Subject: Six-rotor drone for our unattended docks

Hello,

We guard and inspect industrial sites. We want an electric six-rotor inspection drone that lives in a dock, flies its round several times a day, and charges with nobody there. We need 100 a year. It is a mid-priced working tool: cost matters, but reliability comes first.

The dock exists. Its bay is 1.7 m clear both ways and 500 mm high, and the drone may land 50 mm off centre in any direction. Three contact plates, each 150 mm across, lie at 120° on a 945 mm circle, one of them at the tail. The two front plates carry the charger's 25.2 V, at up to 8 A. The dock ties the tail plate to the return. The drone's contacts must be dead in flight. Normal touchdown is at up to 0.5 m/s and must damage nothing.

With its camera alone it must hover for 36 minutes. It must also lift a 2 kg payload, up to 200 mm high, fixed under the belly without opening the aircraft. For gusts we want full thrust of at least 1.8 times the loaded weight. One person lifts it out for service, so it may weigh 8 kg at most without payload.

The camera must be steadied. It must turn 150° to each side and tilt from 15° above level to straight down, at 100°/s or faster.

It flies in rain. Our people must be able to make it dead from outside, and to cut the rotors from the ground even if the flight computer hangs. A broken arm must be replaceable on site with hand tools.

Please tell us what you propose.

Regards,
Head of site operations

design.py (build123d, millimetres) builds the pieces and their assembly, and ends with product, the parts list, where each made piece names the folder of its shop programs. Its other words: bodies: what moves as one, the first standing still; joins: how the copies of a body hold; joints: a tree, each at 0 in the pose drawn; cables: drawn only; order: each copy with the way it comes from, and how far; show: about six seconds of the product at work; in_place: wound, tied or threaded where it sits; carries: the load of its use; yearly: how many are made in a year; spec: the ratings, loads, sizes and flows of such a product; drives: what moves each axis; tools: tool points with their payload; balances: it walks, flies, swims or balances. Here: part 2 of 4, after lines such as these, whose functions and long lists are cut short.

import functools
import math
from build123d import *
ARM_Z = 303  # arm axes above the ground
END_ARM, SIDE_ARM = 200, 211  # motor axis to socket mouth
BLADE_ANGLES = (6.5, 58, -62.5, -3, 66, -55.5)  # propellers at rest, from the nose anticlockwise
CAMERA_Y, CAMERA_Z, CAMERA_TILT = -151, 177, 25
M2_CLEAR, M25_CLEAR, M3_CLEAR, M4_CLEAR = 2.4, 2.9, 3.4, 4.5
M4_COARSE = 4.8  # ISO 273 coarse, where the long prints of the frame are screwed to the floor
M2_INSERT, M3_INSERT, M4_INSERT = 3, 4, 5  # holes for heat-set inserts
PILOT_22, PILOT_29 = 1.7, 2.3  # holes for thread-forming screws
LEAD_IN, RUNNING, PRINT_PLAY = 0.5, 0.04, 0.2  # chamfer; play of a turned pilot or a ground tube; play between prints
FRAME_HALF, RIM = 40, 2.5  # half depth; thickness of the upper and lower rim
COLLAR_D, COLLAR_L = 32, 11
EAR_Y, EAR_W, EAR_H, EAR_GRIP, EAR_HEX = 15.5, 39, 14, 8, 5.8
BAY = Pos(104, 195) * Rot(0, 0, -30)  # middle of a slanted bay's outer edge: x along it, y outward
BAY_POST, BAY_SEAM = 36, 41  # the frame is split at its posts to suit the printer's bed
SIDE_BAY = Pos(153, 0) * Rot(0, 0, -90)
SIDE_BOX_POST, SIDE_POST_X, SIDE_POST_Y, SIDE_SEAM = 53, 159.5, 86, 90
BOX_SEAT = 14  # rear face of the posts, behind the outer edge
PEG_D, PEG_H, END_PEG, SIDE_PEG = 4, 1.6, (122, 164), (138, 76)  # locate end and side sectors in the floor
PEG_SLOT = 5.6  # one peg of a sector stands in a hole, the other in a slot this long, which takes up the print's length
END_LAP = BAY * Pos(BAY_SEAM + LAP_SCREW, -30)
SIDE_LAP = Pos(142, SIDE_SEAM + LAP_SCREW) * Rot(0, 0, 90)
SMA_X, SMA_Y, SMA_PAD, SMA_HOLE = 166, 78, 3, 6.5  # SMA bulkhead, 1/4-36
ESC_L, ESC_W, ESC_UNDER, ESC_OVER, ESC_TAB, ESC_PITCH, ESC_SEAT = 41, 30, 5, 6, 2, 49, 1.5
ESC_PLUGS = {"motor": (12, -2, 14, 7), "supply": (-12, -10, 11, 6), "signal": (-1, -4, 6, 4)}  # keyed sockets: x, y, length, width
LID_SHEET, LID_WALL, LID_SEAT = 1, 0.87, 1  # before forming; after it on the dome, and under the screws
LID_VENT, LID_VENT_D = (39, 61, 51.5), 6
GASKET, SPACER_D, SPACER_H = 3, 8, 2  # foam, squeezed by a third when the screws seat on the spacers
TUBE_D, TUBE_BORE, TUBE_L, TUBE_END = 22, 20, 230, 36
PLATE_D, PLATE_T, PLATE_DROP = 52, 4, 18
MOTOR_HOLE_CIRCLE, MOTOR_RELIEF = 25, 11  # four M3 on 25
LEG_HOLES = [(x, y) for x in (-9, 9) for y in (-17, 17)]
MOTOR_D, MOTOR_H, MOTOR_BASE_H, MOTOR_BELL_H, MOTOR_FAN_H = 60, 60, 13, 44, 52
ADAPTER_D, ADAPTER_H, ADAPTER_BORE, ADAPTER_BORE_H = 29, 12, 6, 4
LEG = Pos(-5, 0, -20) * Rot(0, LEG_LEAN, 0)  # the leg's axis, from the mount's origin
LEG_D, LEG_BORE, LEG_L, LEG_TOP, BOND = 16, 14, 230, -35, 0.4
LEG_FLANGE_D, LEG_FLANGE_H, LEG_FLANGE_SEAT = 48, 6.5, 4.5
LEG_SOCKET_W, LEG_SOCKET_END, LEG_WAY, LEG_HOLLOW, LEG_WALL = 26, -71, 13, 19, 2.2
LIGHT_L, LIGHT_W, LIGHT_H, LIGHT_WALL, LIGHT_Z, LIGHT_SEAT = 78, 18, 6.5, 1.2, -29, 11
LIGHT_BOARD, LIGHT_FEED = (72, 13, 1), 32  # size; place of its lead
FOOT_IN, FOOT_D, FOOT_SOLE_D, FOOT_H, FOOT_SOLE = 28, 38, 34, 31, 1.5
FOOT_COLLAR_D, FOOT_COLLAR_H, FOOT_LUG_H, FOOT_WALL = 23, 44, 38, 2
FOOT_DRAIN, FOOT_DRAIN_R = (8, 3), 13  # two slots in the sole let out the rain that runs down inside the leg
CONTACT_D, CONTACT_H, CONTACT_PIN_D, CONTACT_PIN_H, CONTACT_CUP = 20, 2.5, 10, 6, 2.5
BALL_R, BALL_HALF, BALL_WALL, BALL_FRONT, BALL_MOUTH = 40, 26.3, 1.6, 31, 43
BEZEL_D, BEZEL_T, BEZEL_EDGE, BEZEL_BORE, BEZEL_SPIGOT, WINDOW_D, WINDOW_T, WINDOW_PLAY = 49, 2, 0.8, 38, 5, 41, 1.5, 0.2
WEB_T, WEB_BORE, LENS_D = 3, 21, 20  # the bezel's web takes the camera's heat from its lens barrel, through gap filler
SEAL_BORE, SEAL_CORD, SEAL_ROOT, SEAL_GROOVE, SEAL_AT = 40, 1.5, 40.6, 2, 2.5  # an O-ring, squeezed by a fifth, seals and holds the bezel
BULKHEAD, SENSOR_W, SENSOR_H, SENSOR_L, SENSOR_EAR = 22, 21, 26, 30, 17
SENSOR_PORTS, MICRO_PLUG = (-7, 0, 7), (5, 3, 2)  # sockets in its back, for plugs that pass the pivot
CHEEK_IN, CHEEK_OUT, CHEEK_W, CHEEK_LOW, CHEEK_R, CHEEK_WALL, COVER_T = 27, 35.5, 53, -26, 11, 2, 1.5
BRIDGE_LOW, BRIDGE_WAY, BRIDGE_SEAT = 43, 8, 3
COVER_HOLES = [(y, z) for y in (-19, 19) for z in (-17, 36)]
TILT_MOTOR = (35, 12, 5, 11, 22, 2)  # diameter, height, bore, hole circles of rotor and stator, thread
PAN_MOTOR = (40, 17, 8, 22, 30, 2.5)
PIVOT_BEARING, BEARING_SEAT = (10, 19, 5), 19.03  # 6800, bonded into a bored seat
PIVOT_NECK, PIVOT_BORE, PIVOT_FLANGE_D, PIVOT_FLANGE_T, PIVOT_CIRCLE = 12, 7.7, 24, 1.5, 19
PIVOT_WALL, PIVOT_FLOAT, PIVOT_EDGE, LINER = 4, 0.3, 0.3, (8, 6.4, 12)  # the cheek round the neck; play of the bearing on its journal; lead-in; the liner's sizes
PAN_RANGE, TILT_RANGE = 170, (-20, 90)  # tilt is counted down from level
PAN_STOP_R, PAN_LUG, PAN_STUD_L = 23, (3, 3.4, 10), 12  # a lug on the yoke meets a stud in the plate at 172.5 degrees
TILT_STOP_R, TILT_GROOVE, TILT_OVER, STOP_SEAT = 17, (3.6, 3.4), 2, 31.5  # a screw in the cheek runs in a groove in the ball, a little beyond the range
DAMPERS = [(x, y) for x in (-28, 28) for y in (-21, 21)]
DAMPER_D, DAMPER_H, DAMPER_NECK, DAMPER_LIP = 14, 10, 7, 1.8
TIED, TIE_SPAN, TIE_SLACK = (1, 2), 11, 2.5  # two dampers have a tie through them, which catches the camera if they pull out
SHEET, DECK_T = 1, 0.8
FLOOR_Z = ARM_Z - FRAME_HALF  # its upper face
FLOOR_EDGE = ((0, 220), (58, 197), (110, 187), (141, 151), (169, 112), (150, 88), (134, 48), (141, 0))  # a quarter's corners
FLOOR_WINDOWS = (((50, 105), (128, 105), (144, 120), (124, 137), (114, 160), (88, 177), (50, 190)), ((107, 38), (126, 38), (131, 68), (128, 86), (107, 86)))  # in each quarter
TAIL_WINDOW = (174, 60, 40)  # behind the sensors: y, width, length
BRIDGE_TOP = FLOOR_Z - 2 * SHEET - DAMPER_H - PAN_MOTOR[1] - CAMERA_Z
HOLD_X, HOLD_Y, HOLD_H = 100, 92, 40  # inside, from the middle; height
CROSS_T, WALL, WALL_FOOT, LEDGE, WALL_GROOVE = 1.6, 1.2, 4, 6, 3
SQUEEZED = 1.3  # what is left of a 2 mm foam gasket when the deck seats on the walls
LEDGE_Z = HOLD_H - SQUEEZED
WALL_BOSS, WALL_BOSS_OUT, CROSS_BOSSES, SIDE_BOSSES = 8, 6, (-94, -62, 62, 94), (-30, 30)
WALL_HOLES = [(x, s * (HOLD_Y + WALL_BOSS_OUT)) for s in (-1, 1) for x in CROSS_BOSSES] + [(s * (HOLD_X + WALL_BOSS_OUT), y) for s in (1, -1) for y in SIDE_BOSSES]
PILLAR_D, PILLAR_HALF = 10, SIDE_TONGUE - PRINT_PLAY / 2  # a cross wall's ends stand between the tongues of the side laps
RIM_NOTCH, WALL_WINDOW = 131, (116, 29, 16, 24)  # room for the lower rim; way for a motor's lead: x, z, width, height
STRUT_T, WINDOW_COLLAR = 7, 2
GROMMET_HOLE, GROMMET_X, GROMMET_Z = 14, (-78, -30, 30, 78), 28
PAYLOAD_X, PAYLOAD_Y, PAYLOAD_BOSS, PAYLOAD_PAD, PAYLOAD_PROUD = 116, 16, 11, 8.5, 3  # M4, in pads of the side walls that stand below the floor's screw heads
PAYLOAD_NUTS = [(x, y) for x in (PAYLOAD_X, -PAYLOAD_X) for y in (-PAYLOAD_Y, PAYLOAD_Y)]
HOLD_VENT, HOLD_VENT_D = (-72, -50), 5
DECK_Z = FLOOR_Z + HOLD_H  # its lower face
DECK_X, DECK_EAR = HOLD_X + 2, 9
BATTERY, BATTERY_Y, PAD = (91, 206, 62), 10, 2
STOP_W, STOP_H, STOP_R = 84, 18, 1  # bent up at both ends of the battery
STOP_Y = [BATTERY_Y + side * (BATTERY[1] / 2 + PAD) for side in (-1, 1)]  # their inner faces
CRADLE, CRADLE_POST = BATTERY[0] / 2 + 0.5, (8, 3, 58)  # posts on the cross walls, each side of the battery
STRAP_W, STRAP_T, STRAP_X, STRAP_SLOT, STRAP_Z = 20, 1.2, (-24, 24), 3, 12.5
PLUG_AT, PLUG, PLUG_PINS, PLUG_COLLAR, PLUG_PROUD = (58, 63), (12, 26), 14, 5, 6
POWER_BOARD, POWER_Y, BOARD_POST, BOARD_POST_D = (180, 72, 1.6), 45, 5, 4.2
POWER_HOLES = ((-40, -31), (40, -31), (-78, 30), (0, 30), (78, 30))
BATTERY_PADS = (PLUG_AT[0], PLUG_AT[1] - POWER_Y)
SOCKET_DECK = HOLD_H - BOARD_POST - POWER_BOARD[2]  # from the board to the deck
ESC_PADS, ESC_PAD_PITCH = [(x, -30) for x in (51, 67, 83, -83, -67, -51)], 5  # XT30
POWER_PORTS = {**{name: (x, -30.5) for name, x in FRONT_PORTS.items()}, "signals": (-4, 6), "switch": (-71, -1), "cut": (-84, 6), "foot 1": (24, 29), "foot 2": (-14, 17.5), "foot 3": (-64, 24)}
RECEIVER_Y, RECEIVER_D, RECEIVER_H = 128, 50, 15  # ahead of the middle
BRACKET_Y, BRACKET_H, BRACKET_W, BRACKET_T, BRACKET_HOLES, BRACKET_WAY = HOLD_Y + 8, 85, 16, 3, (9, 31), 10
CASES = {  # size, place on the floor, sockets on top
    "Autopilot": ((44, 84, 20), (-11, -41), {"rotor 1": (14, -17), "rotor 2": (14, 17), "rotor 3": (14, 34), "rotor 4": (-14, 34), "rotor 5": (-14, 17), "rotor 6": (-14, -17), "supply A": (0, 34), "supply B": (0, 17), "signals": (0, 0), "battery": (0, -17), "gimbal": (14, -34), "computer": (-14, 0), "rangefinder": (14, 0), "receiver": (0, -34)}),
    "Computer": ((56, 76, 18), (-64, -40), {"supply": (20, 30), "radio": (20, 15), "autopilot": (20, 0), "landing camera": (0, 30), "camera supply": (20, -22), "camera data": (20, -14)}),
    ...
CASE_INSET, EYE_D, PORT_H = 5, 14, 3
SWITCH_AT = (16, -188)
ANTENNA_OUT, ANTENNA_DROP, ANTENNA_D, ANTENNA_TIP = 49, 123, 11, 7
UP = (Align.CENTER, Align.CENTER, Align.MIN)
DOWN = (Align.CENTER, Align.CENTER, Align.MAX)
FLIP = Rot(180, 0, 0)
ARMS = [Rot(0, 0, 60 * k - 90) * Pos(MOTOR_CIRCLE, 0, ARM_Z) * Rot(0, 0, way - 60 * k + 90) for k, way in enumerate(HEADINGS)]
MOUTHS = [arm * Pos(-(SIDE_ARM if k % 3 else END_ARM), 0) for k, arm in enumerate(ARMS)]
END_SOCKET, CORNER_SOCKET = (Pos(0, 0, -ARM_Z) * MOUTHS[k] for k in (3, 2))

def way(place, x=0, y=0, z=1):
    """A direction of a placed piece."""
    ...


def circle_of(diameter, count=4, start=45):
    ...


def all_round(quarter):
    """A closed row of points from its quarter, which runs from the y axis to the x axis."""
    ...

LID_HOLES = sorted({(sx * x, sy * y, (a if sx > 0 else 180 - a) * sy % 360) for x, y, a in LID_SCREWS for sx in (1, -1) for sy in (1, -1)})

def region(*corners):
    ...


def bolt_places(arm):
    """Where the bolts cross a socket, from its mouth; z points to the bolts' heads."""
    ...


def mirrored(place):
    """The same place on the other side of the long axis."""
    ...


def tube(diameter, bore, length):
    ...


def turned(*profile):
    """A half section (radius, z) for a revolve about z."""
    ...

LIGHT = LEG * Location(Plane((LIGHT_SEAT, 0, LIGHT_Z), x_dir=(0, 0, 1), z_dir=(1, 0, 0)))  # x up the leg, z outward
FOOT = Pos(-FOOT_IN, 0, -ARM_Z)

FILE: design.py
def make_leg_socket():
    """Hangs under a turned-over motor mount and carries the navigation light."""
    under = PLATE_DROP - LEG_FLANGE_H
    with BuildPart() as socket:
        with BuildSketch(Plane(LEG * Pos(0, 0, LEG_SOCKET_END))) as section:
            Circle(LEG_SOCKET_W / 2)
            Rectangle(LEG_SOCKET_W / 2, LEG_SOCKET_W, align=(Align.MIN, Align.CENTER))
            fillet(section.vertices().group_by(Axis.X)[-1], 2.5)
        extrude(amount=under + 3 - LEG.position.Z - LEG_SOCKET_END)
        chamfer(socket.faces().sort_by(Axis.Z)[0].edges(), 1)
        revolve(turned((0, under), (LEG_FLANGE_D / 2 - 1, under), (LEG_FLANGE_D / 2, under + 1), (LEG_FLANGE_D / 2, PLATE_DROP), (MOTOR_RELIEF / 2 - 0.15, PLATE_DROP), (MOTOR_RELIEF / 2 - 0.15, PLATE_DROP + 2), (MOTOR_RELIEF / 2 - 0.65, PLATE_DROP + 2.5), (0, PLATE_DROP + 2.5)), Axis.Z)
        seat = (LEG_D + BOND) / 2
        revolve(turned((0, LEG_SOCKET_END), (seat + LEAD_IN, LEG_SOCKET_END), (seat, LEG_SOCKET_END + LEAD_IN), (seat, LEG_TOP), (LEG_WAY / 2, LEG_TOP), (LEG_WAY / 2, LEG_TOP + 2), (LEG_HOLLOW / 2, LEG_TOP + 6), (LEG_HOLLOW / 2, 30), (0, 30)).moved(LEG), Axis(LEG.position, way(LEG)), mode=Mode.SUBTRACT)
        with BuildSketch(Plane(LEG * Pos(0, 0, LEG_TOP + 6))) as hollow:
            Circle(LEG_SOCKET_W / 2 - LEG_WALL)
            Rectangle(LEG_HOLLOW / 2, LEG_SOCKET_W - 2 * LEG_WALL, align=(Align.MIN, Align.CENTER))
            with Locations((LEG_HOLLOW / 2, 0)):
                Rectangle(LEG_SOCKET_W, LEG_SOCKET_W, align=(Align.MIN, Align.CENTER), mode=Mode.SUBTRACT)
            fillet(hollow.vertices().group_by(Axis.X)[-1], 1.5)
        extrude(amount=under - 2 - LEG.position.Z - LEG_TOP - 6, mode=Mode.SUBTRACT)
        with BuildSketch(Plane.YZ), Locations((0, -3)):  # the wires' way out
            SlotOverall(20, 9, rotation=90)
        extrude(amount=-LEG_SOCKET_W, mode=Mode.SUBTRACT)
        with BuildSketch(Plane(LIGHT)):
            RectangleRounded(LIGHT_L + BOND, LIGHT_W + BOND, 3)
        extrude(amount=LIGHT_H, mode=Mode.SUBTRACT)
        with BuildSketch(Plane(LIGHT)), Locations((LIGHT_FEED, 0)):
            SlotOverall(10, 7)
        extrude(amount=-LIGHT_SEAT, mode=Mode.SUBTRACT)
        with Locations((0, 0, PLATE_DROP)), Locations(*circle_of(MOTOR_HOLE_CIRCLE)):  # room for the motor screws' heads, which clock it
            Cylinder(3.1, 3.5, align=DOWN, mode=Mode.SUBTRACT)
        with Locations(Pos(0, 0, under) * FLIP), Locations(*LEG_HOLES):
            CounterBoreHole(M3_CLEAR / 2, 3.1, LEG_FLANGE_H - LEG_FLANGE_SEAT, LEG_FLANGE_H)
    return socket.part


def make_leg_tube():
    return tube(LEG_D, LEG_BORE, LEG_L)


def make_light_lens():
    with BuildPart() as lens:
        with BuildSketch():
            RectangleRounded(LIGHT_L, LIGHT_W, 3)
        extrude(amount=LIGHT_H)
        chamfer(lens.edges().group_by(Axis.Z)[-1], 2)
        with BuildSketch():
            RectangleRounded(LIGHT_L - 2 * LIGHT_WALL, LIGHT_W - 2 * LIGHT_WALL, 1.8)
        extrude(amount=LIGHT_H - LIGHT_WALL, mode=Mode.SUBTRACT)
        chamfer(lens.edges().group_by(Axis.Z)[-3], 1.3)
    return lens.part


def make_light_board():
    with BuildPart() as board:
        with BuildSketch():
            RectangleRounded(*LIGHT_BOARD[:2], 1)
        extrude(amount=LIGHT_BOARD[2])
    return board.part


def make_foot():
    leg = FOOT.inverse() * LEG * Pos(0, 0, LEG_TOP - LEG_L)  # the tube's lower end
    seat, pin = (LEG_D + BOND) / 2, (CONTACT_PIN_D + BOND) / 2
    with BuildPart() as foot:
        revolve(turned((0, FOOT_SOLE), (FOOT_SOLE_D / 2, FOOT_SOLE), (FOOT_D / 2, FOOT_H), (0, FOOT_H)), Axis.Z)
        fillet(foot.edges().filter_by(GeomType.CIRCLE), 3)
        with Locations(leg):
            Cylinder(FOOT_COLLAR_D / 2, FOOT_COLLAR_H - leg.position.Z, align=UP)
        with BuildSketch(Plane.XY.offset(FOOT_H - 4)), Locations((-8, 0)):
            RectangleRounded(16, 12, 2)
        extrude(amount=FOOT_LUG_H - FOOT_H + 4)
        top = FOOT_COLLAR_H - leg.position.Z
        revolve(turned((0, 0), (seat, 0), (seat, top - LEAD_IN), (seat + LEAD_IN, top), (0, top)).moved(leg), Axis(leg.position, way(leg)), mode=Mode.SUBTRACT)
        revolve(turned((0, 0), (CONTACT_D / 2 + 0.2, 0), (CONTACT_D / 2 + 0.2, CONTACT_H), (pin + LEAD_IN, CONTACT_H), (pin, CONTACT_H + LEAD_IN), (pin, 6), (FOOT_SOLE_D / 2 - FOOT_WALL, 6), (FOOT_D / 2 - FOOT_WALL - 0.4, FOOT_H - 4), (seat + FOOT_WALL + 0.6, FOOT_H - 4), (seat + FOOT_WALL + 0.6, 16), (pin, 16), (pin, 22), (0, 22)), Axis.Z, mode=Mode.SUBTRACT)
        with BuildSketch(), PolarLocations(FOOT_DRAIN_R, 2, 90):
            SlotOverall(*FOOT_DRAIN, rotation=90)
        extrude(amount=CONTACT_H + CONTACT_PIN_H, mode=Mode.SUBTRACT)
    return foot.part


def make_charging_contact():
    rim, pin, top = CONTACT_D / 2, CONTACT_PIN_D / 2, CONTACT_H + CONTACT_PIN_H
    with BuildPart() as contact:
        revolve(turned((0, 0), (rim - 1, 0), (rim, 1), (rim, CONTACT_H), (pin, CONTACT_H), (pin, top - LEAD_IN), (pin - LEAD_IN, top), (CONTACT_CUP / 2, top), (CONTACT_CUP / 2, top - 4), (0, top - 4.75)), Axis.Z)
    return contact.part


# ---------------------------------------------------------------- camera

TO_RIGHT, TO_LEFT, TO_FRONT = Rot(0, 90, 0), Rot(0, -90, 0), Rot(90, 0, 0)  # turn +z to +x, -x and -y
ROTOR_SEAT = CHEEK_IN - TILT_MOTOR[1]


def tilt_groove(wall=0):
    """The path of the stop screw's tip, on the ball's left face."""
    with BuildSketch(Plane((-BALL_HALF, 0, 0), x_dir=(0, 0, -1), z_dir=(-1, 0, 0))) as groove:
        with BuildLine(mode=Mode.PRIVATE) as path:
            CenterArc((0, 0), TILT_STOP_R, TILT_RANGE[0] - TILT_OVER, TILT_RANGE[1] - TILT_RANGE[0] + 2 * TILT_OVER)
        SlotArc(path.edge(), TILT_GROOVE[0] + 2 * wall)
    return groove.sketch


def make_camera_ball():
    cup = TILT_MOTOR[0] / 2 + 1
    with BuildPart() as room:
        Sphere(BALL_R - BALL_WALL, rotation=(0, 90, 0))
        with Locations((0, BALL_R - BALL_FRONT + BALL_WALL + 1)):
            Box(2 * (BALL_HALF - BALL_WALL), 2 * BALL_R, 2 * BALL_R, mode=Mode.INTERSECT)
        with Locations(TO_RIGHT * Pos(0, 0, ROTOR_SEAT - BALL_WALL)):  # the tilt motor's cup
            Cylinder(cup + BALL_WALL, BALL_R, align=UP, mode=Mode.SUBTRACT)
        with Locations(TO_LEFT * Pos(0, 0, BALL_HALF - PIVOT_BEARING[2] - BALL_WALL)):  # the bearing's boss
            Cylinder(PIVOT_BEARING[1] / 2 + 2.5, BALL_R, align=UP, mode=Mode.SUBTRACT)
        extrude(tilt_groove(BALL_WALL), amount=-TILT_GROOVE[1] - BALL_WALL, mode=Mode.SUBTRACT)
        with Locations(TO_FRONT * Pos(0, 0, BALL_FRONT - BEZEL_SPIGOT - 0.5)):  # the bezel's seat
            Cylinder(BALL_MOUTH / 2 + BALL_WALL, BALL_R, align=UP, mode=Mode.SUBTRACT)
        with Locations(TO_FRONT * Pos(0, 0, BULKHEAD)):  # the sensor's bulkhead
            Box(2 * BALL_R, 2 * BALL_R, BALL_WALL + 1, align=DOWN, mode=Mode.SUBTRACT)
            with GridLocations(0, 2 * SENSOR_EAR, 1, 2):
                Cylinder(3.3, 7, align=DOWN, mode=Mode.SUBTRACT)
    with BuildPart() as ball:
        Sphere(BALL_R, rotation=(0, 90, 0))
        with Locations((0, BALL_R + 1 - BALL_FRONT)):
            Box(2 * BALL_HALF, 2 * BALL_R + 2, 2 * BALL_R + 2, mode=Mode.INTERSECT)
        add(room.part, mode=Mode.SUBTRACT)
        with Locations(TO_FRONT * Pos(0, 0, BULKHEAD)):
            Cylinder(BALL_MOUTH / 2, BALL_R, align=UP, mode=Mode.SUBTRACT)
            Box(SENSOR_W + 0.6, SENSOR_H + 0.6, 8, mode=Mode.SUBTRACT)
            with GridLocations(0, 2 * SENSOR_EAR, 1, 2):
                Cylinder(M2_INSERT / 2, 5.5, align=DOWN, mode=Mode.SUBTRACT)
        with Locations(TO_RIGHT * Pos(0, 0, ROTOR_SEAT)):
            Cylinder(cup, BALL_R, align=UP, mode=Mode.SUBTRACT)
            with Locations(*circle_of(TILT_MOTOR[3])):
                Cylinder(M2_CLEAR / 2, BALL_WALL, align=DOWN, mode=Mode.SUBTRACT)
        revolve(turned((0, BALL_FRONT - 0.8), (BALL_MOUTH / 2, BALL_FRONT - 0.8), (BALL_MOUTH / 2 + LEAD_IN, BALL_FRONT), (0, BALL_FRONT)).moved(TO_FRONT), Axis.Y, mode=Mode.SUBTRACT)
        extrude(tilt_groove(), amount=-TILT_GROOVE[1], mode=Mode.SUBTRACT)
        seat = BEARING_SEAT / 2
        revolve(turned((0, 15), (8.2, 15), (8.2, BALL_HALF - PIVOT_BEARING[2]), (seat, BALL_HALF - PIVOT_BEARING[2]), (seat, BALL_HALF - LEAD_IN), (seat + LEAD_IN, BALL_HALF), (0, BALL_HALF)).moved(TO_LEFT), Axis.X, mode=Mode.SUBTRACT)
    return ball.part


def make_bezel():
    rim, spigot, bore, seat = BEZEL_D / 2, (BALL_MOUTH - PRINT_PLAY) / 2, BEZEL_BORE / 2, (WINDOW_D + WINDOW_PLAY) / 2
    web = ((bore, WEB_T - BEZEL_SPIGOT), (WEB_BORE / 2, WEB_T - BEZEL_SPIGOT), (WEB_BORE / 2, LEAD_IN - BEZEL_SPIGOT), (WEB_BORE / 2 + LEAD_IN, -BEZEL_SPIGOT))
    with BuildPart() as bezel:
        revolve(turned(*web, (spigot - LEAD_IN, -BEZEL_SPIGOT), (spigot, LEAD_IN - BEZEL_SPIGOT), (spigot, 0), (rim, 0), (rim, BEZEL_T - BEZEL_EDGE), (rim - BEZEL_EDGE, BEZEL_T), (seat, BEZEL_T), (seat, BEZEL_T - WINDOW_T), (bore, BEZEL_T - WINDOW_T)), Axis.Z)
        with BuildSketch(Plane.XZ), Locations((SEAL_ROOT / 2, -SEAL_AT)):
            Rectangle(3, SEAL_GROOVE, align=(Align.MIN, Align.CENTER))
        revolve(axis=Axis.Z, mode=Mode.SUBTRACT)
    return bezel.part


def make_bezel_seal():
    with BuildPart() as seal:
        Torus((SEAL_BORE + SEAL_CORD) / 2, SEAL_CORD / 2)
    return seal.part


def make_gap_filler():
    with BuildPart() as filler:
        Cylinder(WEB_BORE / 2, WEB_T, align=UP)
        Cylinder(LENS_D / 2, WEB_T, align=UP, mode=Mode.SUBTRACT)
    return filler.part


def make_window():
    with BuildPart() as window:
        Cylinder(WINDOW_D / 2, WINDOW_T, align=UP)
    return window.part


def make_camera_module():
    with BuildPart() as module:
        Box(SENSOR_W, SENSOR_H, SENSOR_L, align=DOWN)
        with BuildSketch():
            SlotOverall(2 * SENSOR_EAR + 6, 8, rotation=90)
            Rectangle(SENSOR_W, SENSOR_H)
            with GridLocations(0, 2 * SENSOR_EAR, 1, 2):
                Circle(M2_CLEAR / 2, mode=Mode.SUBTRACT)
        extrude(amount=1.5)
        Cylinder(LENS_D / 2, 8, align=UP)  # the lens
        with Locations(*((0, y, -SENSOR_L) for y in SENSOR_PORTS)):  # keyed sockets
            Box(*MICRO_PLUG, align=UP, mode=Mode.SUBTRACT)
    return module.part


def cheek_plan(inset=0):
    with BuildSketch() as plan:
        with Locations((0, (CHEEK_LOW + BRIDGE_TOP) / 2)):
            Rectangle(CHEEK_W - 2 * inset, BRIDGE_TOP - CHEEK_LOW - 2 * inset)
        fillet(plan.vertices().group_by(Axis.Y)[0], CHEEK_R - inset)
        fillet(plan.vertices().group_by(Axis.Y)[-1], 5 - inset)
    return plan.sketch


def make_yoke():
    floor, recess = CHEEK_IN + CHEEK_WALL, 1.8
    with BuildPart() as yoke:
        extrude(Plane.YZ * cheek_plan(), amount=CHEEK_OUT, both=True)
        with Locations((0, 0, BRIDGE_LOW)):
            Box(2 * CHEEK_IN, CHEEK_W, 100, align=DOWN, mode=Mode.SUBTRACT)
        for side in (1, -1):  # hollow cheeks, with bosses for the covers
            extrude(Plane.YZ.offset(side * floor) * cheek_plan(CHEEK_WALL), amount=CHEEK_OUT, dir=(side, 0, 0), mode=Mode.SUBTRACT)
            with BuildSketch(Plane.YZ.offset(side * floor)), Locations(*COVER_HOLES):
                Circle(3)
            extrude(amount=side * (CHEEK_OUT - floor - recess))
            with BuildSketch(Plane.YZ.offset(side * CHEEK_OUT)), Locations(*COVER_HOLES):
                Circle(PILOT_22 / 2)
            extrude(amount=side * (CHEEK_IN + 0.9 - CHEEK_OUT), mode=Mode.SUBTRACT)
        middle = (BRIDGE_LOW + BRIDGE_TOP) / 2
        with BuildSketch(Plane.YZ), Locations((0, middle)):  # cable way and lightening holes
            RectangleRounded(BRIDGE_WAY, BRIDGE_WAY + 0.6, 2)
            with GridLocations(36, 0, 2, 1):
                RectangleRounded(13, BRIDGE_WAY + 2, 3)
        extrude(amount=floor, both=True, mode=Mode.SUBTRACT)
        with BuildSketch(Plane.XY.offset(middle)):
            SlotOverall(20, BRIDGE_WAY - 0.4)
        extrude(amount=BRIDGE_TOP - middle, mode=Mode.SUBTRACT)
        with Locations(Pos(0, 0, BRIDGE_LOW) * FLIP), Locations(*circle_of(PAN_MOTOR[3])):
            CounterBoreHole(M25_CLEAR / 2, 2.5, BRIDGE_TOP - BRIDGE_LOW - BRIDGE_SEAT, BRIDGE_TOP - BRIDGE_LOW)
        with Locations(TO_RIGHT * Pos(0, 0, CHEEK_IN)):
            Cylinder(4, CHEEK_WALL, align=UP, mode=Mode.SUBTRACT)
            with Locations(*circle_of(TILT_MOTOR[4])):
                Cylinder(M2_CLEAR / 2, CHEEK_WALL, align=UP, mode=Mode.SUBTRACT)
        with Locations(TO_LEFT * Pos(0, 0, CHEEK_IN)):  # the pivot's reamed seat and the tilt stop's boss
            Cylinder(PIVOT_FLANGE_D / 2 + 0.5, PIVOT_WALL, align=UP)
            with Locations(Pos(0, 0, PIVOT_WALL)):
                CounterSinkHole(PIVOT_NECK / 2, PIVOT_NECK / 2 + PIVOT_EDGE, PIVOT_WALL, 90)
            with Locations(*circle_of(PIVOT_CIRCLE, 2, 90)):
                Cylinder(M2_INSERT / 2, PIVOT_WALL, align=UP, mode=Mode.SUBTRACT)
            with Locations((-TILT_STOP_R, 0)):
                Cylinder(M3_INSERT, STOP_SEAT - CHEEK_IN, align=UP)
                Cylinder(M3_INSERT / 2, STOP_SEAT - CHEEK_IN, align=UP, mode=Mode.SUBTRACT)
        with Locations((0, -PAN_STOP_R, BRIDGE_TOP - 2)):  # the pan stop's lug
            Box(*PAN_LUG[:2], PAN_LUG[2] + 2, align=UP)
    return yoke.part


def make_cheek_cover():
    """z = 0 lies on the yoke; y is up."""
    with BuildPart() as cover:
        extrude(cheek_plan(), amount=COVER_T)
        chamfer(cover.edges().group_by(Axis.Z)[-1], 0.6)
        with BuildSketch():  # a lip centres it
            add(cheek_plan(CHEEK_WALL + 0.25))
            add(cheek_plan(CHEEK_WALL + 1.45), mode=Mode.SUBTRACT)
            with Locations(*COVER_HOLES):
                Circle(3.6)
        extrude(amount=-1.8)
        with Locations((0, 0, COVER_T)), Locations(*COVER_HOLES):
            CounterBoreHole(M2_CLEAR / 2, 2.3, 1.9)
    return cover.part


def make_tilt_pivot():
    """Screwed to the cheek, on whose boss z = 0 lies; the journal points to -z."""
    journal, neck, flange, bore = PIVOT_BEARING[0] / 2 - 0.005, (PIVOT_NECK - RUNNING) / 2, PIVOT_FLANGE_D / 2, PIVOT_BORE / 2
    shoulder = BALL_HALF + PIVOT_FLOAT - CHEEK_IN - PIVOT_WALL
    end = shoulder - PIVOT_FLOAT - PIVOT_BEARING[2]
    with BuildPart() as pivot:
        revolve(turned((bore, end), (journal - PIVOT_EDGE, end), (journal, end + PIVOT_EDGE), (journal, shoulder), (neck - PIVOT_EDGE, shoulder), (neck, shoulder + PIVOT_EDGE), (neck, 0), (flange, 0), (flange, PIVOT_FLANGE_T), (bore + LEAD_IN, PIVOT_FLANGE_T), (bore, PIVOT_FLANGE_T - LEAD_IN)), Axis.Z)
        with Locations(*circle_of(PIVOT_CIRCLE, 2, 90)):
            Hole(M2_CLEAR / 2)
    return pivot.part


def make_pivot_liner():
    """Soft tube, squeezed into the pivot's bore, which keeps the camera's leads off the metal."""
    return tube(*LINER)


def gimbal_stator(size):
    """Base with encoder, hollow post and winding; z = 0 is its mounting face, the rotor lies toward -z."""
    diameter, height, bore, _, circle, thread = size
    with BuildPart() as stator:
        revolve(turned((bore / 2, 0), (diameter / 2, 0), (diameter / 2, -3.5), (diameter / 2 - 3, -3.5), (diameter / 2 - 3, 3.8 - height), (bore / 2, 3.8 - height)), Axis.Z)
        with Locations(*circle_of(circle)):
            Cylinder(thread / 2, 4, align=DOWN, mode=Mode.SUBTRACT)
    return stator.part


def gimbal_rotor(size):
    diameter, height, bore, circle, _, thread = size
    with BuildPart() as rotor:
        revolve(turned((bore / 2, -height), (diameter / 2, -height), (diameter / 2, -3.7), (diameter / 2 - 2.8, -3.7), (diameter / 2 - 2.8, 3.7 - height), (bore / 2, 3.7 - height)), Axis.Z)
        with Locations((0, 0, -height)), Locations(*circle_of(circle)):
            Cylinder(thread / 2, 3.7, align=UP, mode=Mode.SUBTRACT)
    return rotor.part


def make_gimbal_plate():
    with BuildPart() as plate:
        with BuildSketch():
            RectangleRounded(2 * DAMPERS[-1][0] + 15, 2 * DAMPERS[-1][1] + 15, 7)
            Circle(GROMMET_HOLE / 2, mode=Mode.SUBTRACT)
            with Locations(*DAMPERS):
                Circle(DAMPER_NECK / 2, mode=Mode.SUBTRACT)
            with Locations(*circle_of(PAN_MOTOR[4])):
                Circle(M25_CLEAR / 2, mode=Mode.SUBTRACT)
            with Locations((0, PAN_STOP_R)):  # M3 clinch stud
                Circle(1.5, mode=Mode.SUBTRACT)
        extrude(amount=SHEET)
    return plate.part


def make_damper():
    """A hollow silicone ball with a groove at each end; z = 0 is its middle."""
    half, neck = DAMPER_H / 2, DAMPER_NECK / 2
    side = [(DAMPER_D / 2, 1.5), (DAMPER_D / 2 - 1.5, half), (neck, half), (neck, half + SHEET), (neck + 0.8, half + SHEET), (neck - 0.5, half + SHEET + DAMPER_LIP), (1.8, half + SHEET + DAMPER_LIP), (1.8, half - 1.2), (DAMPER_D / 2 - 2, 1.5)]
    with BuildPart() as damper:
        revolve(turned(*side, *((r, -z) for r, z in side[::-1])), Axis.Z)
    return damper.part


def make_safety_tie():
    """A slack loop through a damper and round the gimbal plate's edge, toward +x; z = 0 is the damper's middle."""
    high = DAMPER_H + 2 * (SHEET + DAMPER_LIP) + TIE_SLACK
    with BuildPart() as tie:
        with BuildSketch(Plane.XZ), Locations((TIE_SPAN / 2, -TIE_SLACK / 2)):
            RectangleRounded(TIE_SPAN + 1, high + 2, 2)
            RectangleRounded(TIE_SPAN - 1, high, 1, mode=Mode.SUBTRACT)
        extrude(amount=1.25, both=True)
        with Locations((TIE_SPAN / 2, 0, (high - TIE_SLACK) / 2 + 0.5)):  # its ratchet head
            Box(4.5, 4.5, 3.5, align=UP)
    return tie.part


# ---------------------------------------------------------------- antennas


def make_antenna():
    """SMA plug, elbow and whip; z = 0 is the pad's face and the whip points to +x."""
    with BuildPart() as antenna:
        revolve(turned((3.175, 6), (4.5, 6), (4.5, 15), (ANTENNA_D / 2 - 0.5, 16), (ANTENNA_D / 2 - 0.5, ANTENNA_OUT), (0, ANTENNA_OUT), (0, 11.5), (3.175, 11.5)), Axis.Z)
        whip = turned((0, -7), (ANTENNA_D / 2 - 1, -7), (ANTENNA_D / 2, -6), (ANTENNA_D / 2, 40), (ANTENNA_D / 2 - 0.7, 42), (ANTENNA_TIP / 2, ANTENNA_DROP - 1), (ANTENNA_TIP / 2 - 1, ANTENNA_DROP), (0, ANTENNA_DROP))
        revolve(whip.moved(Pos(0, 0, ANTENNA_OUT) * TO_RIGHT), Axis((0, 0, ANTENNA_OUT), (1, 0, 0)))
    return antenna.part


def make_antenna_socket():
    with BuildPart() as socket:
        with Locations((0, 0, -SMA_PAD)):
            Cylinder(3.175, SMA_PAD + 11, align=UP)
            Cylinder(2, 8, align=DOWN)
        with BuildSketch(Plane.XY.offset(-SMA_PAD)):
            RegularPolygon(4, 6, major_radius=False)
        extrude(amount=-2)
    return socket.part


def nut(thread, flats, height):
    with BuildPart() as part:
        with BuildSketch():
            RegularPolygon(flats / 2, 6, major_radius=False)
            Circle(thread / 2, mode=Mode.SUBTRACT)
        extrude(amount=height)
    return part.part


# ---------------------------------------------------------------- inside


def case_holes(name):
    """Tapped holes in the bottom of a case: none in the autopilot's, four in the other large ones, two in the small."""
    x, y = (size / 2 - CASE_INSET for size in CASES[name][0][:2])
    return [] if name == "Autopilot" else [(a, b) for a in (-x, x) for b in ((-y, y) if y > 15 else (0,))]


def case_screws():
    return [(x + a, y + b) for name, (_, (x, y), _) in CASES.items() for a, b in case_holes(name)]


def four(x, y):
    return [(sx * x, sy * y) for sx in (1, -1) for sy in (1, -1)]


def opposite(x, y):
    return [(x, y), (-x, -y)]


END_LAPS, SIDE_LAPS = (four(lap.position.X, lap.position.Y) for lap in (END_LAP, SIDE_LAP))


def make_floor():
    with BuildPart() as floor:
        with BuildSketch() as plan:
            Polygon(*all_round(FLOOR_EDGE)[::-1], align=None)
            fillet(plan.vertices(), 8)
            for corners in FLOOR_WINDOWS:
                for sx, sy in four(1, 1):
                    window = region(*((sx * x, sy * y) for x, y in corners[:: sx * sy]))
                    add(window.fillet_2d(6, window.vertices()), mode=Mode.SUBTRACT)
            with Locations((0, TAIL_WINDOW[0])):
                RectangleRounded(*TAIL_WINDOW[1:], 10, mode=Mode.SUBTRACT)
            for diameter, places in (
                (M4_COARSE, [(x, y) for x, y, _ in LID_HOLES] + END_LAPS + SIDE_LAPS),
                (M3_CLEAR, WALL_HOLES + case_screws()),
                (PEG_D + PRINT_PLAY, opposite(*END_PEG) + opposite(SIDE_PEG[0], -SIDE_PEG[1])),
                (BOARD_POST_D, [(x, y + POWER_Y) for x, y in POWER_HOLES]),
                (DAMPER_NECK, [(x, y + CAMERA_Y) for x, y in DAMPERS]),
                (GROMMET_HOLE, [(0, CAMERA_Y)]),
                (EYE_D, [CASES[name][1] for name in ("Rangefinder", "Landing camera")]),
                (6.2, [SWITCH_AT]),
                (PAYLOAD_PAD + 2 * PRINT_PLAY, PAYLOAD_NUTS),
                (4, [(math.copysign(abs(DAMPERS[k][0]) + TIE_SPAN, DAMPERS[k][0]), DAMPERS[k][1] + CAMERA_Y) for k in TIED]),
            ):
                with Locations(*places):
                    Circle(diameter / 2, mode=Mode.SUBTRACT)
            for angle, places in ((0, opposite(-END_PEG[0], END_PEG[1])), (90, opposite(*SIDE_PEG))):  # each slot points at its sector's round hole
                with Locations(*places):
                    SlotOverall(PEG_SLOT, PEG_D + PRINT_PLAY, rotation=angle, mode=Mode.SUBTRACT)
        extrude(amount=SHEET)
    return floor.part


def hold_wall(length, thickness, bosses, grommets):
    """Lies along x with the hold toward -y: web, foot, the gasket's ledge, and bosses outside for the screws of floor and deck."""
    with BuildPart() as wall:
        with BuildSketch(Plane.YZ):
            Rectangle(thickness, HOLD_H, align=Align.MIN)
            Rectangle(WALL_FOOT, WALL, align=(Align.MAX, Align.MIN))
            with Locations((0, LEDGE_Z)):
                Rectangle(LEDGE, WALL, align=Align.MAX)
        extrude(amount=length / 2, both=True)
        for z, hole, mouth in ((0, PILOT_29, 0), (HOLD_H - WALL_BOSS, M3_INSERT, HOLD_H)):
            with BuildSketch(Plane.XY.offset(z)), Locations(*((x, WALL_BOSS_OUT) for x in bosses)):
                Circle(WALL_BOSS / 2)
                Rectangle(WALL_BOSS, WALL_BOSS_OUT, align=(Align.CENTER, Align.MAX))
            extrude(amount=WALL_BOSS)
            with Locations(*((x, WALL_BOSS_OUT, mouth) for x in bosses)):
                Cylinder(hole / 2, 2 * WALL_BOSS, mode=Mode.SUBTRACT)
        with Locations(*(Pos(x, WALL, GROMMET_Z) * Rot(-90, 0, 0) for x in grommets)):
            Cylinder(GROMMET_HOLE / 2, 2 * WALL, mode=Mode.SUBTRACT)
            Cylinder(GROMMET_HOLE / 2 + 2.5, 1, align=UP, mode=Mode.SUBTRACT)
    return wall.part


def make_cross_wall():
    """Front or rear of the hold, from side lap to side lap. It takes the battery's weight to both rims and braces the sockets beside it."""
    pillar, low, high = SIDE_LAP.position, FRAME_HALF - PILLAR_HALF, FRAME_HALF + PILLAR_HALF
    slope, boss = ((pillar.X - PILLAR_D / 2, high), (DECK_X + 1, HOLD_H + 2), (DECK_X + 1, HOLD_H)), CROSS_BOSSES[-1] + 2.5
    with BuildPart() as wall:
        with BuildSketch(Plane.XZ.offset(-HOLD_Y)):
            Polygon((HOLD_X - 1, 0), (RIM_NOTCH, 0), (RIM_NOTCH, low), (pillar.X, low), (pillar.X, high), *slope, (HOLD_X - 1, HOLD_H), align=None)
        extrude(amount=-CROSS_T)
        with BuildSketch(Plane.XZ.offset(-HOLD_Y)):  # a strut from the upper rim to the deck's last screw, and a collar round the window
            Polygon(*slope, (boss, HOLD_H), (boss, HOLD_H - WALL_BOSS), WALL_WINDOW[:2], (WALL_WINDOW[0], HOLD_H + 5), (pillar.X - 3, high - 3), align=None)
            with Locations(WALL_WINDOW[:2]):
                SlotOverall(WALL_WINDOW[3] + 2 * WINDOW_COLLAR, WALL_WINDOW[2] + 2 * WINDOW_COLLAR, rotation=90)
        extrude(amount=-STRUT_T)
        with BuildSketch(Plane.XZ.offset(-HOLD_Y)), Locations(WALL_WINDOW[:2]):
            SlotOverall(WALL_WINDOW[3], WALL_WINDOW[2], rotation=90)
        extrude(amount=-STRUT_T, mode=Mode.SUBTRACT)
        with BuildSketch(Plane.XY.offset(low)), Locations((pillar.X, pillar.Y)):
            Circle(PILLAR_D / 2)
            Rectangle(PILLAR_D / 2, pillar.Y - HOLD_Y, align=(Align.CENTER, Align.MAX))
            Circle(M4_INSERT / 2, mode=Mode.SUBTRACT)
        extrude(amount=high - low)
        for x, top in ((HOLD_X - PRINT_PLAY - WALL / 2, LEDGE_Z), (HOLD_X + PRINT_PLAY + 1.5 * WALL, HOLD_H)):  # the groove of a side wall
            with Locations((x, HOLD_Y)):
                Box(WALL, WALL_GROOVE, top, align=(Align.CENTER, Align.MAX, Align.MIN))
        with BuildSketch(Plane.XZ.offset(-HOLD_Y)) as post:
            with Locations((CRADLE, HOLD_H / 2)):
                Rectangle(CRADLE_POST[0], CRADLE_POST[2] - HOLD_H / 2, align=Align.MIN)
            chamfer(post.vertices().group_by(Axis.Y)[-1], 2)
        extrude(amount=-CRADLE_POST[1])
        mirror(about=Plane.YZ)
        add(hold_wall(2 * (HOLD_X - PRINT_PLAY), CROSS_T, CROSS_BOSSES, GROMMET_X).moved(Pos(0, HOLD_Y)))
        with Locations(*(Pos(0, BRACKET_Y, z) * Rot(-90, 0, 0) for z in BRACKET_HOLES)):
            Cylinder(WALL_BOSS / 2, BRACKET_Y - HOLD_Y, align=DOWN)
            Cylinder(M3_INSERT / 2, 6.5, align=DOWN, mode=Mode.SUBTRACT)
    return wall.part

def make_side_wall():
    """Drops into the cross walls' grooves; its two payload pads pass through the floor."""
    pads = [(PAYLOAD_X, side * PAYLOAD_Y) for side in (1, -1)]
    with BuildPart() as wall:
        add(hold_wall(2 * (HOLD_Y - PRINT_PLAY), WALL, SIDE_BOSSES, (0,)).moved(Pos(HOLD_X, 0) * Rot(0, 0, -90)))
        with Locations((HOLD_X, HOLD_Y), (HOLD_X, -HOLD_Y)):
            Box(2 * LEDGE, 2 * (LEDGE + PRINT_PLAY), HOLD_H, align=(Align.MAX, Align.CENTER, Align.MIN), mode=Mode.SUBTRACT)
        for _, y in pads:
            with BuildSketch(Plane.XZ.offset(-y)):
                Polygon((HOLD_X, 0), (PAYLOAD_X, 0), (PAYLOAD_X, WALL_BOSS), (HOLD_X, 2 * WALL_BOSS), align=None)
            extrude(amount=WALL, both=True)
        with Locations(*pads):
            Cylinder(PAYLOAD_BOSS / 2, WALL_BOSS, align=UP)
            Cylinder(PAYLOAD_PAD / 2, SHEET + PAYLOAD_PROUD, align=DOWN)
        chamfer(wall.edges().group_by(Axis.Z)[0], 0.3)
        with Locations(*pads):
            Hole(M4_INSERT / 2)
    return wall.part


def make_deck_gasket():
    with BuildPart() as gasket:
        with BuildSketch():
            Rectangle(2 * (HOLD_X - PRINT_PLAY), 2 * (HOLD_Y - PRINT_PLAY))
            RectangleRounded(2 * (HOLD_X - LEDGE + PRINT_PLAY), 2 * (HOLD_Y - LEDGE + PRINT_PLAY), 2, mode=Mode.SUBTRACT)
        extrude(amount=PAD)
    return gasket.part


def deck_plan():
    """Up to the bends of the stops."""
    reach, notch = HOLD_Y + WALL_BOSS_OUT + DECK_EAR / 2, (STOP_W / 2, CRADLE + CRADLE_POST[0] + 1)
    with BuildSketch() as plan:
        RectangleRounded(2 * DECK_X, 2 * reach, DECK_EAR / 2)
        with Locations((0, reach), (0, -reach)):
            RectangleRounded(2 * notch[1], 2 * (reach - HOLD_Y + PRINT_PLAY), 1, mode=Mode.SUBTRACT)
        with Locations((0, BATTERY_Y)):
            Rectangle(2 * notch[0], STOP_Y[1] - STOP_Y[0] - 2 * STOP_R)
        with Locations(*((0, y) for y in SIDE_BOSSES)):
            SlotOverall(2 * (HOLD_X + WALL_BOSS_OUT) + DECK_EAR, DECK_EAR)
        with Locations(*WALL_HOLES):
            Circle(M3_CLEAR / 2, mode=Mode.SUBTRACT)
        with Locations(PLUG_AT):
            RectangleRounded(PLUG[0] + 1.2, PLUG[1] + 1.2, 2, mode=Mode.SUBTRACT)
        with Locations(HOLD_VENT):
            Circle(HOLD_VENT_D / 2, mode=Mode.SUBTRACT)
    return plan.sketch


def make_deck():
    """Shuts the hold and carries the battery between two bent stops, whose slots take the straps."""
    outer = STOP_R + DECK_T
    with BuildPart() as deck:
        with BuildSketch(Plane.YZ), Locations((STOP_Y[1] - STOP_R, outer)):
            Circle(outer)
            Circle(STOP_R, mode=Mode.SUBTRACT)
            Rectangle(outer, outer, align=(Align.MIN, Align.MAX), mode=Mode.INTERSECT)
            with Locations((STOP_R, 0)):
                Rectangle(DECK_T, STOP_H - outer, align=(Align.MIN, Align.MIN))
        extrude(amount=STOP_W / 2, both=True)
        with BuildSketch(Plane.XZ.offset(-STOP_Y[1])), Locations(*((x, STRAP_Z) for x in STRAP_X)):
            SlotOverall(STRAP_W + STRAP_SLOT + 1, STRAP_SLOT)
        extrude(amount=-DECK_T, mode=Mode.SUBTRACT)
        mirror(about=Plane.XZ.offset(-BATTERY_Y))
        extrude(deck_plan(), amount=DECK_T, dir=(0, 0, 1))
    return deck.part


def make_hold_vent():
    with BuildPart() as vent:
        Cylinder(HOLD_VENT_D + 1, 0.3, align=UP)
    return vent.part


def foam_frame(width, length, border):
    with BuildPart() as pad:
        with BuildSketch():
            RectangleRounded(width, length, 4)
            RectangleRounded(width - 2 * border, length - 2 * border, 6, mode=Mode.SUBTRACT)
        extrude(amount=PAD)
    return pad.part


def make_battery_pad():
    return foam_frame(STOP_W - 2, BATTERY[1] - 2, 14)


def make_stop_pad():
    with BuildPart() as pad:
        with BuildSketch():
            RectangleRounded(STOP_W - 2, STRAP_Z - 5.5, 2)
        extrude(amount=PAD)
    return pad.part


def make_autopilot_pad():
    return foam_frame(*CASES["Autopilot"][0][:2], 10)


def make_battery():
    with BuildPart() as battery:
        with BuildSketch(Plane.XZ), Locations((0, BATTERY[2] / 2)):
            RectangleRounded(BATTERY[0], BATTERY[2], 4)
        extrude(amount=BATTERY[1] / 2, both=True)
    return battery.part


def make_battery_strap():
    """Runs over the battery's length, and is doubled back through a slot in each stop; z = 0 is the deck's lower face."""
    end, top, slot = BATTERY[1] / 2, DECK_T + PAD + BATTERY[2], STRAP_Z + STRAP_SLOT / 2
    face = end + PAD + DECK_T
    with BuildPart() as strap:
        with BuildSketch(Plane.YZ):
            Polygon((0, top), (end, top), (end, slot - STRAP_T), (face + STRAP_T, slot - STRAP_T), (face + STRAP_T, STOP_H + 6), (face, STOP_H + 6), (face, slot), (end + STRAP_T, slot), (end + STRAP_T, top + STRAP_T), (0, top + STRAP_T), align=None)
            mirror(about=Plane.YZ)
        extrude(amount=STRAP_W / 2, both=True)
    return strap.part


def make_battery_socket():
    """Stands on the power board at z = 0 and reaches through the deck, which lifts off over it."""
    with BuildPart() as socket:
        with BuildSketch():
            RectangleRounded(*PLUG, 2)
        extrude(amount=SOCKET_DECK + PLUG_PROUD)
        chamfer(socket.edges().group_by(Axis.Z)[-1], LEAD_IN)
        with BuildSketch(Plane.XY.offset(SOCKET_DECK - SQUEEZED)):
            RectangleRounded(PLUG[0] + 2 * PLUG_COLLAR, PLUG[1] + 2 * PLUG_COLLAR, 4)
        extrude(amount=-1.5)
        with Locations((0, 0, SOCKET_DECK + PLUG_PROUD)):
            Box(PLUG[0] - 2.8, PLUG[1] - 2.8, 11, align=DOWN, mode=Mode.SUBTRACT)
        with GridLocations(0, PLUG_PINS, 1, 2):
            Cylinder(2.1, POWER_BOARD[2] + 1.5, align=DOWN)
    return socket.part


def make_socket_gasket():
    with BuildPart() as gasket:
        with BuildSketch():
            RectangleRounded(PLUG[0] + 2 * PLUG_COLLAR, PLUG[1] + 2 * PLUG_COLLAR, 4)
            RectangleRounded(*PLUG, 2, mode=Mode.SUBTRACT)
        extrude(amount=PAD)
    return gasket.part


def make_battery_plug():
    with BuildPart() as plug:
        with BuildSketch():
            RectangleRounded(*PLUG, 2)
        extrude(amount=12)
        Box(PLUG[0] - 2.76, PLUG[1] - 2.76, 10, align=DOWN)
    return plug.part


def make_power_board():
    with BuildPart() as board:
        with BuildSketch():
            RectangleRounded(*POWER_BOARD[:2], 3)
            with Locations(*POWER_HOLES):
                Circle(1.6, mode=Mode.SUBTRACT)
            with Locations(*ESC_PADS), GridLocations(ESC_PAD_PITCH, 0, 2, 1):  # XT30
                Circle(0.9, mode=Mode.SUBTRACT)
            with Locations(POWER_PORTS["foot 1"], POWER_PORTS["foot 3"]), GridLocations(3.96, 0, 2, 1):  # JST VH
                Circle(0.85, mode=Mode.SUBTRACT)
            with Locations(BATTERY_PADS), GridLocations(0, PLUG_PINS, 1, 2):  # the battery socket's pins
                Circle(2.2, mode=Mode.SUBTRACT)
        extrude(amount=POWER_BOARD[2])
    return board.part


def make_speed_controller():
    with BuildPart() as controller:
        with Locations((0, 0, -ESC_UNDER)):
            Box(ESC_L, ESC_W, ESC_UNDER + ESC_OVER, align=UP)
        with Locations((0, 9, ESC_OVER)), GridLocations(3.6, 0, 11, 1):  # cooling fins
            Box(1.8, 12, 3.5, align=DOWN, mode=Mode.SUBTRACT)
        for x, y, length, width in ESC_PLUGS.values():
            with BuildSketch(Plane.XY.offset(ESC_OVER)) as socket:
                with Locations((x, y)):
                    Rectangle(length, width)
                chamfer(socket.vertices().group_by(Axis.X)[0], 1)
            extrude(amount=-PORT_H, mode=Mode.SUBTRACT)
        with BuildSketch():
            SlotOverall(ESC_PITCH + 7, 7)
            with GridLocations(ESC_PITCH, 0, 2, 1):
                Circle(1.6, mode=Mode.SUBTRACT)
        extrude(amount=ESC_TAB)
    return controller.part


def cased_unit(name):
    (width, length, height), _, ports = CASES[name]
    with BuildPart() as unit:
        with BuildSketch():
            RectangleRounded(width, length, 2)
        extrude(amount=height)
        chamfer(unit.edges().group_by(Axis.Z)[-1], 1)
        with Locations((0, 0, height)), Locations(*ports.values()):  # keyed sockets
            Box(7, 5, PORT_H, align=UP)
        if name in ("Computer", "Radio"):  # cooling fins
            with Locations((-6 if name == "Computer" else 6, -6, height)), GridLocations(4, 0, 7, 1):
                Box(2, length / 2, 3, align=DOWN, mode=Mode.SUBTRACT)
        if name in ("Rangefinder", "Landing camera"):  # looks down through the floor
            Cylinder(EYE_D / 2 - 0.5, 4, align=DOWN)
        for place in case_holes(name):
            with Locations(place):
                Cylinder(1.5, 6, align=UP, mode=Mode.SUBTRACT)
    return unit.part


def make_receiver_bracket():
    """An open channel with a dish, screwed to a cross wall, whose origin it shares. The receiver's plug drops through the dish."""
    foot, under, dish = BRACKET_HOLES[0] - 5, BRACKET_H - WALL, RECEIVER_D / 2 + PRINT_PLAY
    back, front = RECEIVER_Y - BRACKET_WAY, RECEIVER_Y + BRACKET_WAY
    with BuildPart() as bracket:
        with BuildSketch(Plane.YZ):
            Polygon((BRACKET_Y, foot), (BRACKET_Y + 6, foot), (front, under), (back, under), (BRACKET_Y, HOLD_H), align=None)
        extrude(amount=BRACKET_W / 2, both=True)
        with BuildSketch(Plane.YZ):
            Polygon((BRACKET_Y + BRACKET_T, foot), (front, foot), (front, under), (back + CROSS_T, under), (BRACKET_Y + BRACKET_T, HOLD_H + 3), align=None)
        extrude(amount=BRACKET_W / 2 - WALL, both=True, mode=Mode.SUBTRACT)
        with Locations(*(Pos(0, BRACKET_Y, z) * Rot(-90, 0, 0) for z in BRACKET_HOLES)):
            Cylinder(M3_CLEAR / 2, BRACKET_T, align=UP, mode=Mode.SUBTRACT)
        section = turned((BRACKET_WAY / 2, under), (dish + WALL, under), (dish + WALL, BRACKET_H + 2), (dish + 0.3, BRACKET_H + 2), (dish, BRACKET_H + 1.7), (dish, BRACKET_H), (BRACKET_WAY / 2, BRACKET_H))
        revolve(section.moved(Pos(0, RECEIVER_Y)), Axis((0, RECEIVER_Y, 0), (0, 0, 1)))
    return bracket.part


def make_receiver():
    with BuildPart() as receiver:
        Cylinder(RECEIVER_D / 2, RECEIVER_H, align=UP)
        fillet(receiver.edges().group_by(Axis.Z)[-1], 5)
    return receiver.part


def make_arming_switch():
    """Its case stands on the floor, and its lever points down."""
    with BuildPart() as switch:
        Box(13, 8, 12, align=UP)
        with Locations((0, 0, 12)), GridLocations(4.7, 0, 3, 1):
            Box(0.8, 2, 4, align=UP)
        Cylinder(3, 8, align=DOWN)
        with Locations(Pos(0, 0, -7) * Rot(0, 7, 0)):
            Cone(1.6, 1.3, 11, align=DOWN)
    return switch.part


def grommet(panel):
    """Split, so that it goes round leads that have their plugs on. The membrane that closes on them is left out"""
    hole = GROMMET_HOLE / 2
    with BuildPart() as part:
        revolve(turned((5, -1.5), (hole + 0.5, -1.5), (hole + 1, 0), (hole, 0), (hole, panel), (hole + 2, panel), (hole + 1.5, panel + 1.5), (5, panel + 1.5)), Axis.Z)
    return part.part


def make_lid_vent():
    with BuildPart() as vent:
        Cylinder(LID_VENT_D / 2 - 0.05, 3, align=UP)
    return vent.part


# ---------------------------------------------------------------- standard parts


def screw(thread, length, head, height, key, domed):
    with BuildPart() as part:
        crown = (0.5 * head / 2, 0.35 * height) if domed else (0.9 * head / 2, 0.9 * height)
        revolve(turned((0, -length), (0.4 * thread, -length), (thread / 2, 0.12 * thread - length), (thread / 2, 0), (head / 2, 0), (head / 2, crown[1]), (crown[0], height), (0, height)), Axis.Z)
        with BuildSketch(Plane.XY.offset(height)):
            RegularPolygon(key / 2, 6, major_radius=False)
        extrude(amount=-0.55 * height, mode=Mode.SUBTRACT)
    return part.part


def cap_screw(thread, length):
    """ISO 4762."""
    head, key = {2: (3.8, 1.5), 2.5: (4.5, 2), 3: (5.5, 2.5), 4: (7, 3)}[thread]
    return screw(thread, length, head, thread, key, False)


def button_screw(thread, length):
    """ISO 7380."""
    return screw(thread, length, *{3: (5.7, 1.65, 2), 4: (7.6, 2.2, 2.5)}[thread], True)


def pan_screw(thread, length):
    """ISO 7045, and its thread-forming kin."""
    return screw(thread, length, *{2: (4, 1.6, 1.3), 2.2: (4.2, 1.8, 1.3), 2.9: (5.5, 2.4, 2)}[thread], True)


def insert(thread, length):
    with BuildPart() as part:
        Cylinder(thread / 2 + 0.5, length, align=DOWN)
        Cylinder(thread / 2, length, align=DOWN, mode=Mode.SUBTRACT)
    return part.part


def flanged_screw(thread, length):
    """ISO 7380-2."""
    return screw(thread, length, *{3: (6.9, 1.65, 2)}[thread], True)


def pin(diameter, length):
    with BuildPart() as part:
        Cylinder(diameter / 2, length, align=UP)
        chamfer(part.edges().group_by(Axis.Z)[-1], diameter / 10)
    return part.part


def bearing_ring(diameter, bore):
    with BuildPart() as ring:
        add(tube(diameter, bore, PIVOT_BEARING[2]))
        chamfer([edge for edge in ring.edges().filter_by(GeomType.CIRCLE) if round(2 * edge.radius, 1) in PIVOT_BEARING[:2]], 0.3)
    return ring.part


# ---------------------------------------------------------------- where everything lies


def spread(places, points, turn=Location()):
    return [place * Pos(*point) * turn for place in places for point in points]


def lifted(places, z):
    return [place * Pos(0, 0, z) for place in places]


MID, ABOUT = Pos(0, 0, ARM_Z), Rot(0, 0, 180)
TOP, BOTTOM, UNDER = Pos(0, 0, ARM_Z + FRAME_HALF), Pos(0, 0, FLOOR_Z), Pos(0, 0, FLOOR_Z - SHEET)
ENDS = [MID * ABOUT, MID]
CORNERS = [MID * FLIP, MID, MID * Rot(0, 180, 0), MID * ABOUT]
SIDES = [MID, MID * Rot(0, 180, 0)]
BOXES = [MID * bay * Pos(0, -BOX_SEAT) * TO_FRONT for bay in (ABOUT * mirrored(BAY), SIDE_BAY, BAY, mirrored(BAY), ABOUT * SIDE_BAY, ABOUT * BAY)]  # one for each arm
BOX_INSERTS = [box * Pos(side * (SIDE_BOX_POST if k % 3 == 1 else BAY_POST), 0) for k, box in enumerate(BOXES) for side in (-1, 1)]
CONTROLLERS = lifted(BOXES, ESC_SEAT)
RIM_HOLES = [(x, y) for x, y, _ in LID_HOLES]
RIM_INSERTS = spread([TOP], RIM_HOLES) + spread([BOTTOM], RIM_HOLES, FLIP) + spread(lifted([TOP], -RIM - PRINT_PLAY / 2), END_LAPS) + spread(lifted([BOTTOM], RIM + PRINT_PLAY / 2), END_LAPS, FLIP)
SOCKETS = [ENDS[0] * END_SOCKET, *(corner * CORNER_SOCKET for corner in CORNERS[:2]), ENDS[1] * END_SOCKET, *(corner * CORNER_SOCKET for corner in CORNERS[2:])]
BOLTS = [socket * bolt for k, socket in enumerate(SOCKETS) for bolt in bolt_places(SIDE_ARM if k % 3 else END_ARM)]
EARS = spread(MOUTHS, [(-COLLAR_L / 2, side * EAR_Y) for side in (1, -1)])
LID = TOP * Pos(0, 0, SPACER_H)
LID_WASHERS = spread(lifted([LID], LID_SEAT), RIM_HOLES)

MOUNTS = [arm * FLIP if k % 2 else arm for k, arm in enumerate(ARMS)]
TUBES = spread(MOUNTS, [(-TUBE_END, 0)], TO_LEFT)
MOTORS = [arm * Pos(0, 0, PLATE_DROP + PLATE_T) * Rot(0, 0, 90) if k % 2 else arm * Pos(0, 0, -PLATE_DROP) for k, arm in enumerate(ARMS)]
ROTORS = [Pos(motor.position) * Rot(0, 0, angle) for motor, angle in zip(MOTORS, BLADE_ANGLES)]
ADAPTERS = lifted(ROTORS, MOTOR_H)
PROPELLERS = lifted(ADAPTERS, ADAPTER_H)
LEGS = ARMS[1::2]

DAMPER_PLACES = spread([UNDER * Pos(0, CAMERA_Y, -DAMPER_H / 2)], DAMPERS)
PAN = Pos(0, CAMERA_Y, CAMERA_Z)
TILT = PAN * Rot(CAMERA_TILT, 0, 0)
PAN_STATOR = PAN * Pos(0, 0, BRIDGE_TOP + PAN_MOTOR[1])
TILT_STATOR, TILT_ROTOR = (side * TO_RIGHT * Pos(0, 0, CHEEK_IN) for side in (PAN, TILT))
COVERS = [PAN * turn * Location(Plane.YZ.offset(CHEEK_OUT)) for turn in (Location(), ABOUT)]
PIVOT = PAN * TO_LEFT * Pos(0, 0, CHEEK_IN + PIVOT_WALL)
PIVOT_INSERTS = spread([PIVOT], circle_of(PIVOT_CIRCLE, 2, 90))
TILT_STOP = PAN * TO_LEFT * Pos(-TILT_STOP_R, 0, STOP_SEAT)
BEARING = PAN * TO_LEFT * Pos(0, 0, BALL_HALF - PIVOT_BEARING[2])
SENSOR, BEZEL = (TILT * TO_FRONT * Pos(0, 0, z) for z in (BULKHEAD, BALL_FRONT))
SENSOR_INSERTS = spread([SENSOR], [(0, side * SENSOR_EAR) for side in (1, -1)])

CROSS_WALLS, SIDE_WALLS = [BOTTOM * ABOUT, BOTTOM], [BOTTOM, BOTTOM * ABOUT]
GATES = {(x, side * HOLD_Y): BOTTOM * Pos(x, side * HOLD_Y, GROMMET_Z) * Rot(-90 * side, 0, 0) for side in (-1, 1) for x in GROMMET_X}  # the walls' grommets; z points out of the hold
GATES |= {(side * HOLD_X, 0): BOTTOM * Pos(side * HOLD_X, 0, GROMMET_Z) * Rot(0, 0, -90 * side) * Rot(-90, 0, 0) for side in (1, -1)}
POWER = Pos(0, POWER_Y, FLOOR_Z + BOARD_POST)
DECK = Pos(0, 0, DECK_Z)
DECK_TOP = DECK * Pos(0, 0, DECK_T)
PACK = DECK_TOP * Pos(0, BATTERY_Y, PAD)
STOP_PADS = [DECK * Pos(0, y, STRAP_Z / 2) * Rot(90 * side, 0, 0) for y, side in zip(STOP_Y, (-1, 1))]
SOCKET = POWER * Pos(*BATTERY_PADS, POWER_BOARD[2])
PLUG_SEAT = SOCKET * Pos(0, 0, SOCKET_DECK + PLUG_PROUD)
RECEIVER = CROSS_WALLS[0] * Pos(0, RECEIVER_Y, BRACKET_H)
BRACKET_INSERTS = spread(CROSS_WALLS[:1], [(0, BRACKET_Y, z) for z in BRACKET_HOLES], Rot(-90, 0, 0))
UNITS = {name: BOTTOM * Pos(*place, PAD if name == "Autopilot" else 0) for name, (_, place, _) in CASES.items()}
SWITCH = BOTTOM * Pos(*SWITCH_AT)
AERIALS = [Pos(side * SMA_X, SMA_Y, ARM_Z) * turn * TO_RIGHT for side, turn in ((1, Location()), (-1, ABOUT))]
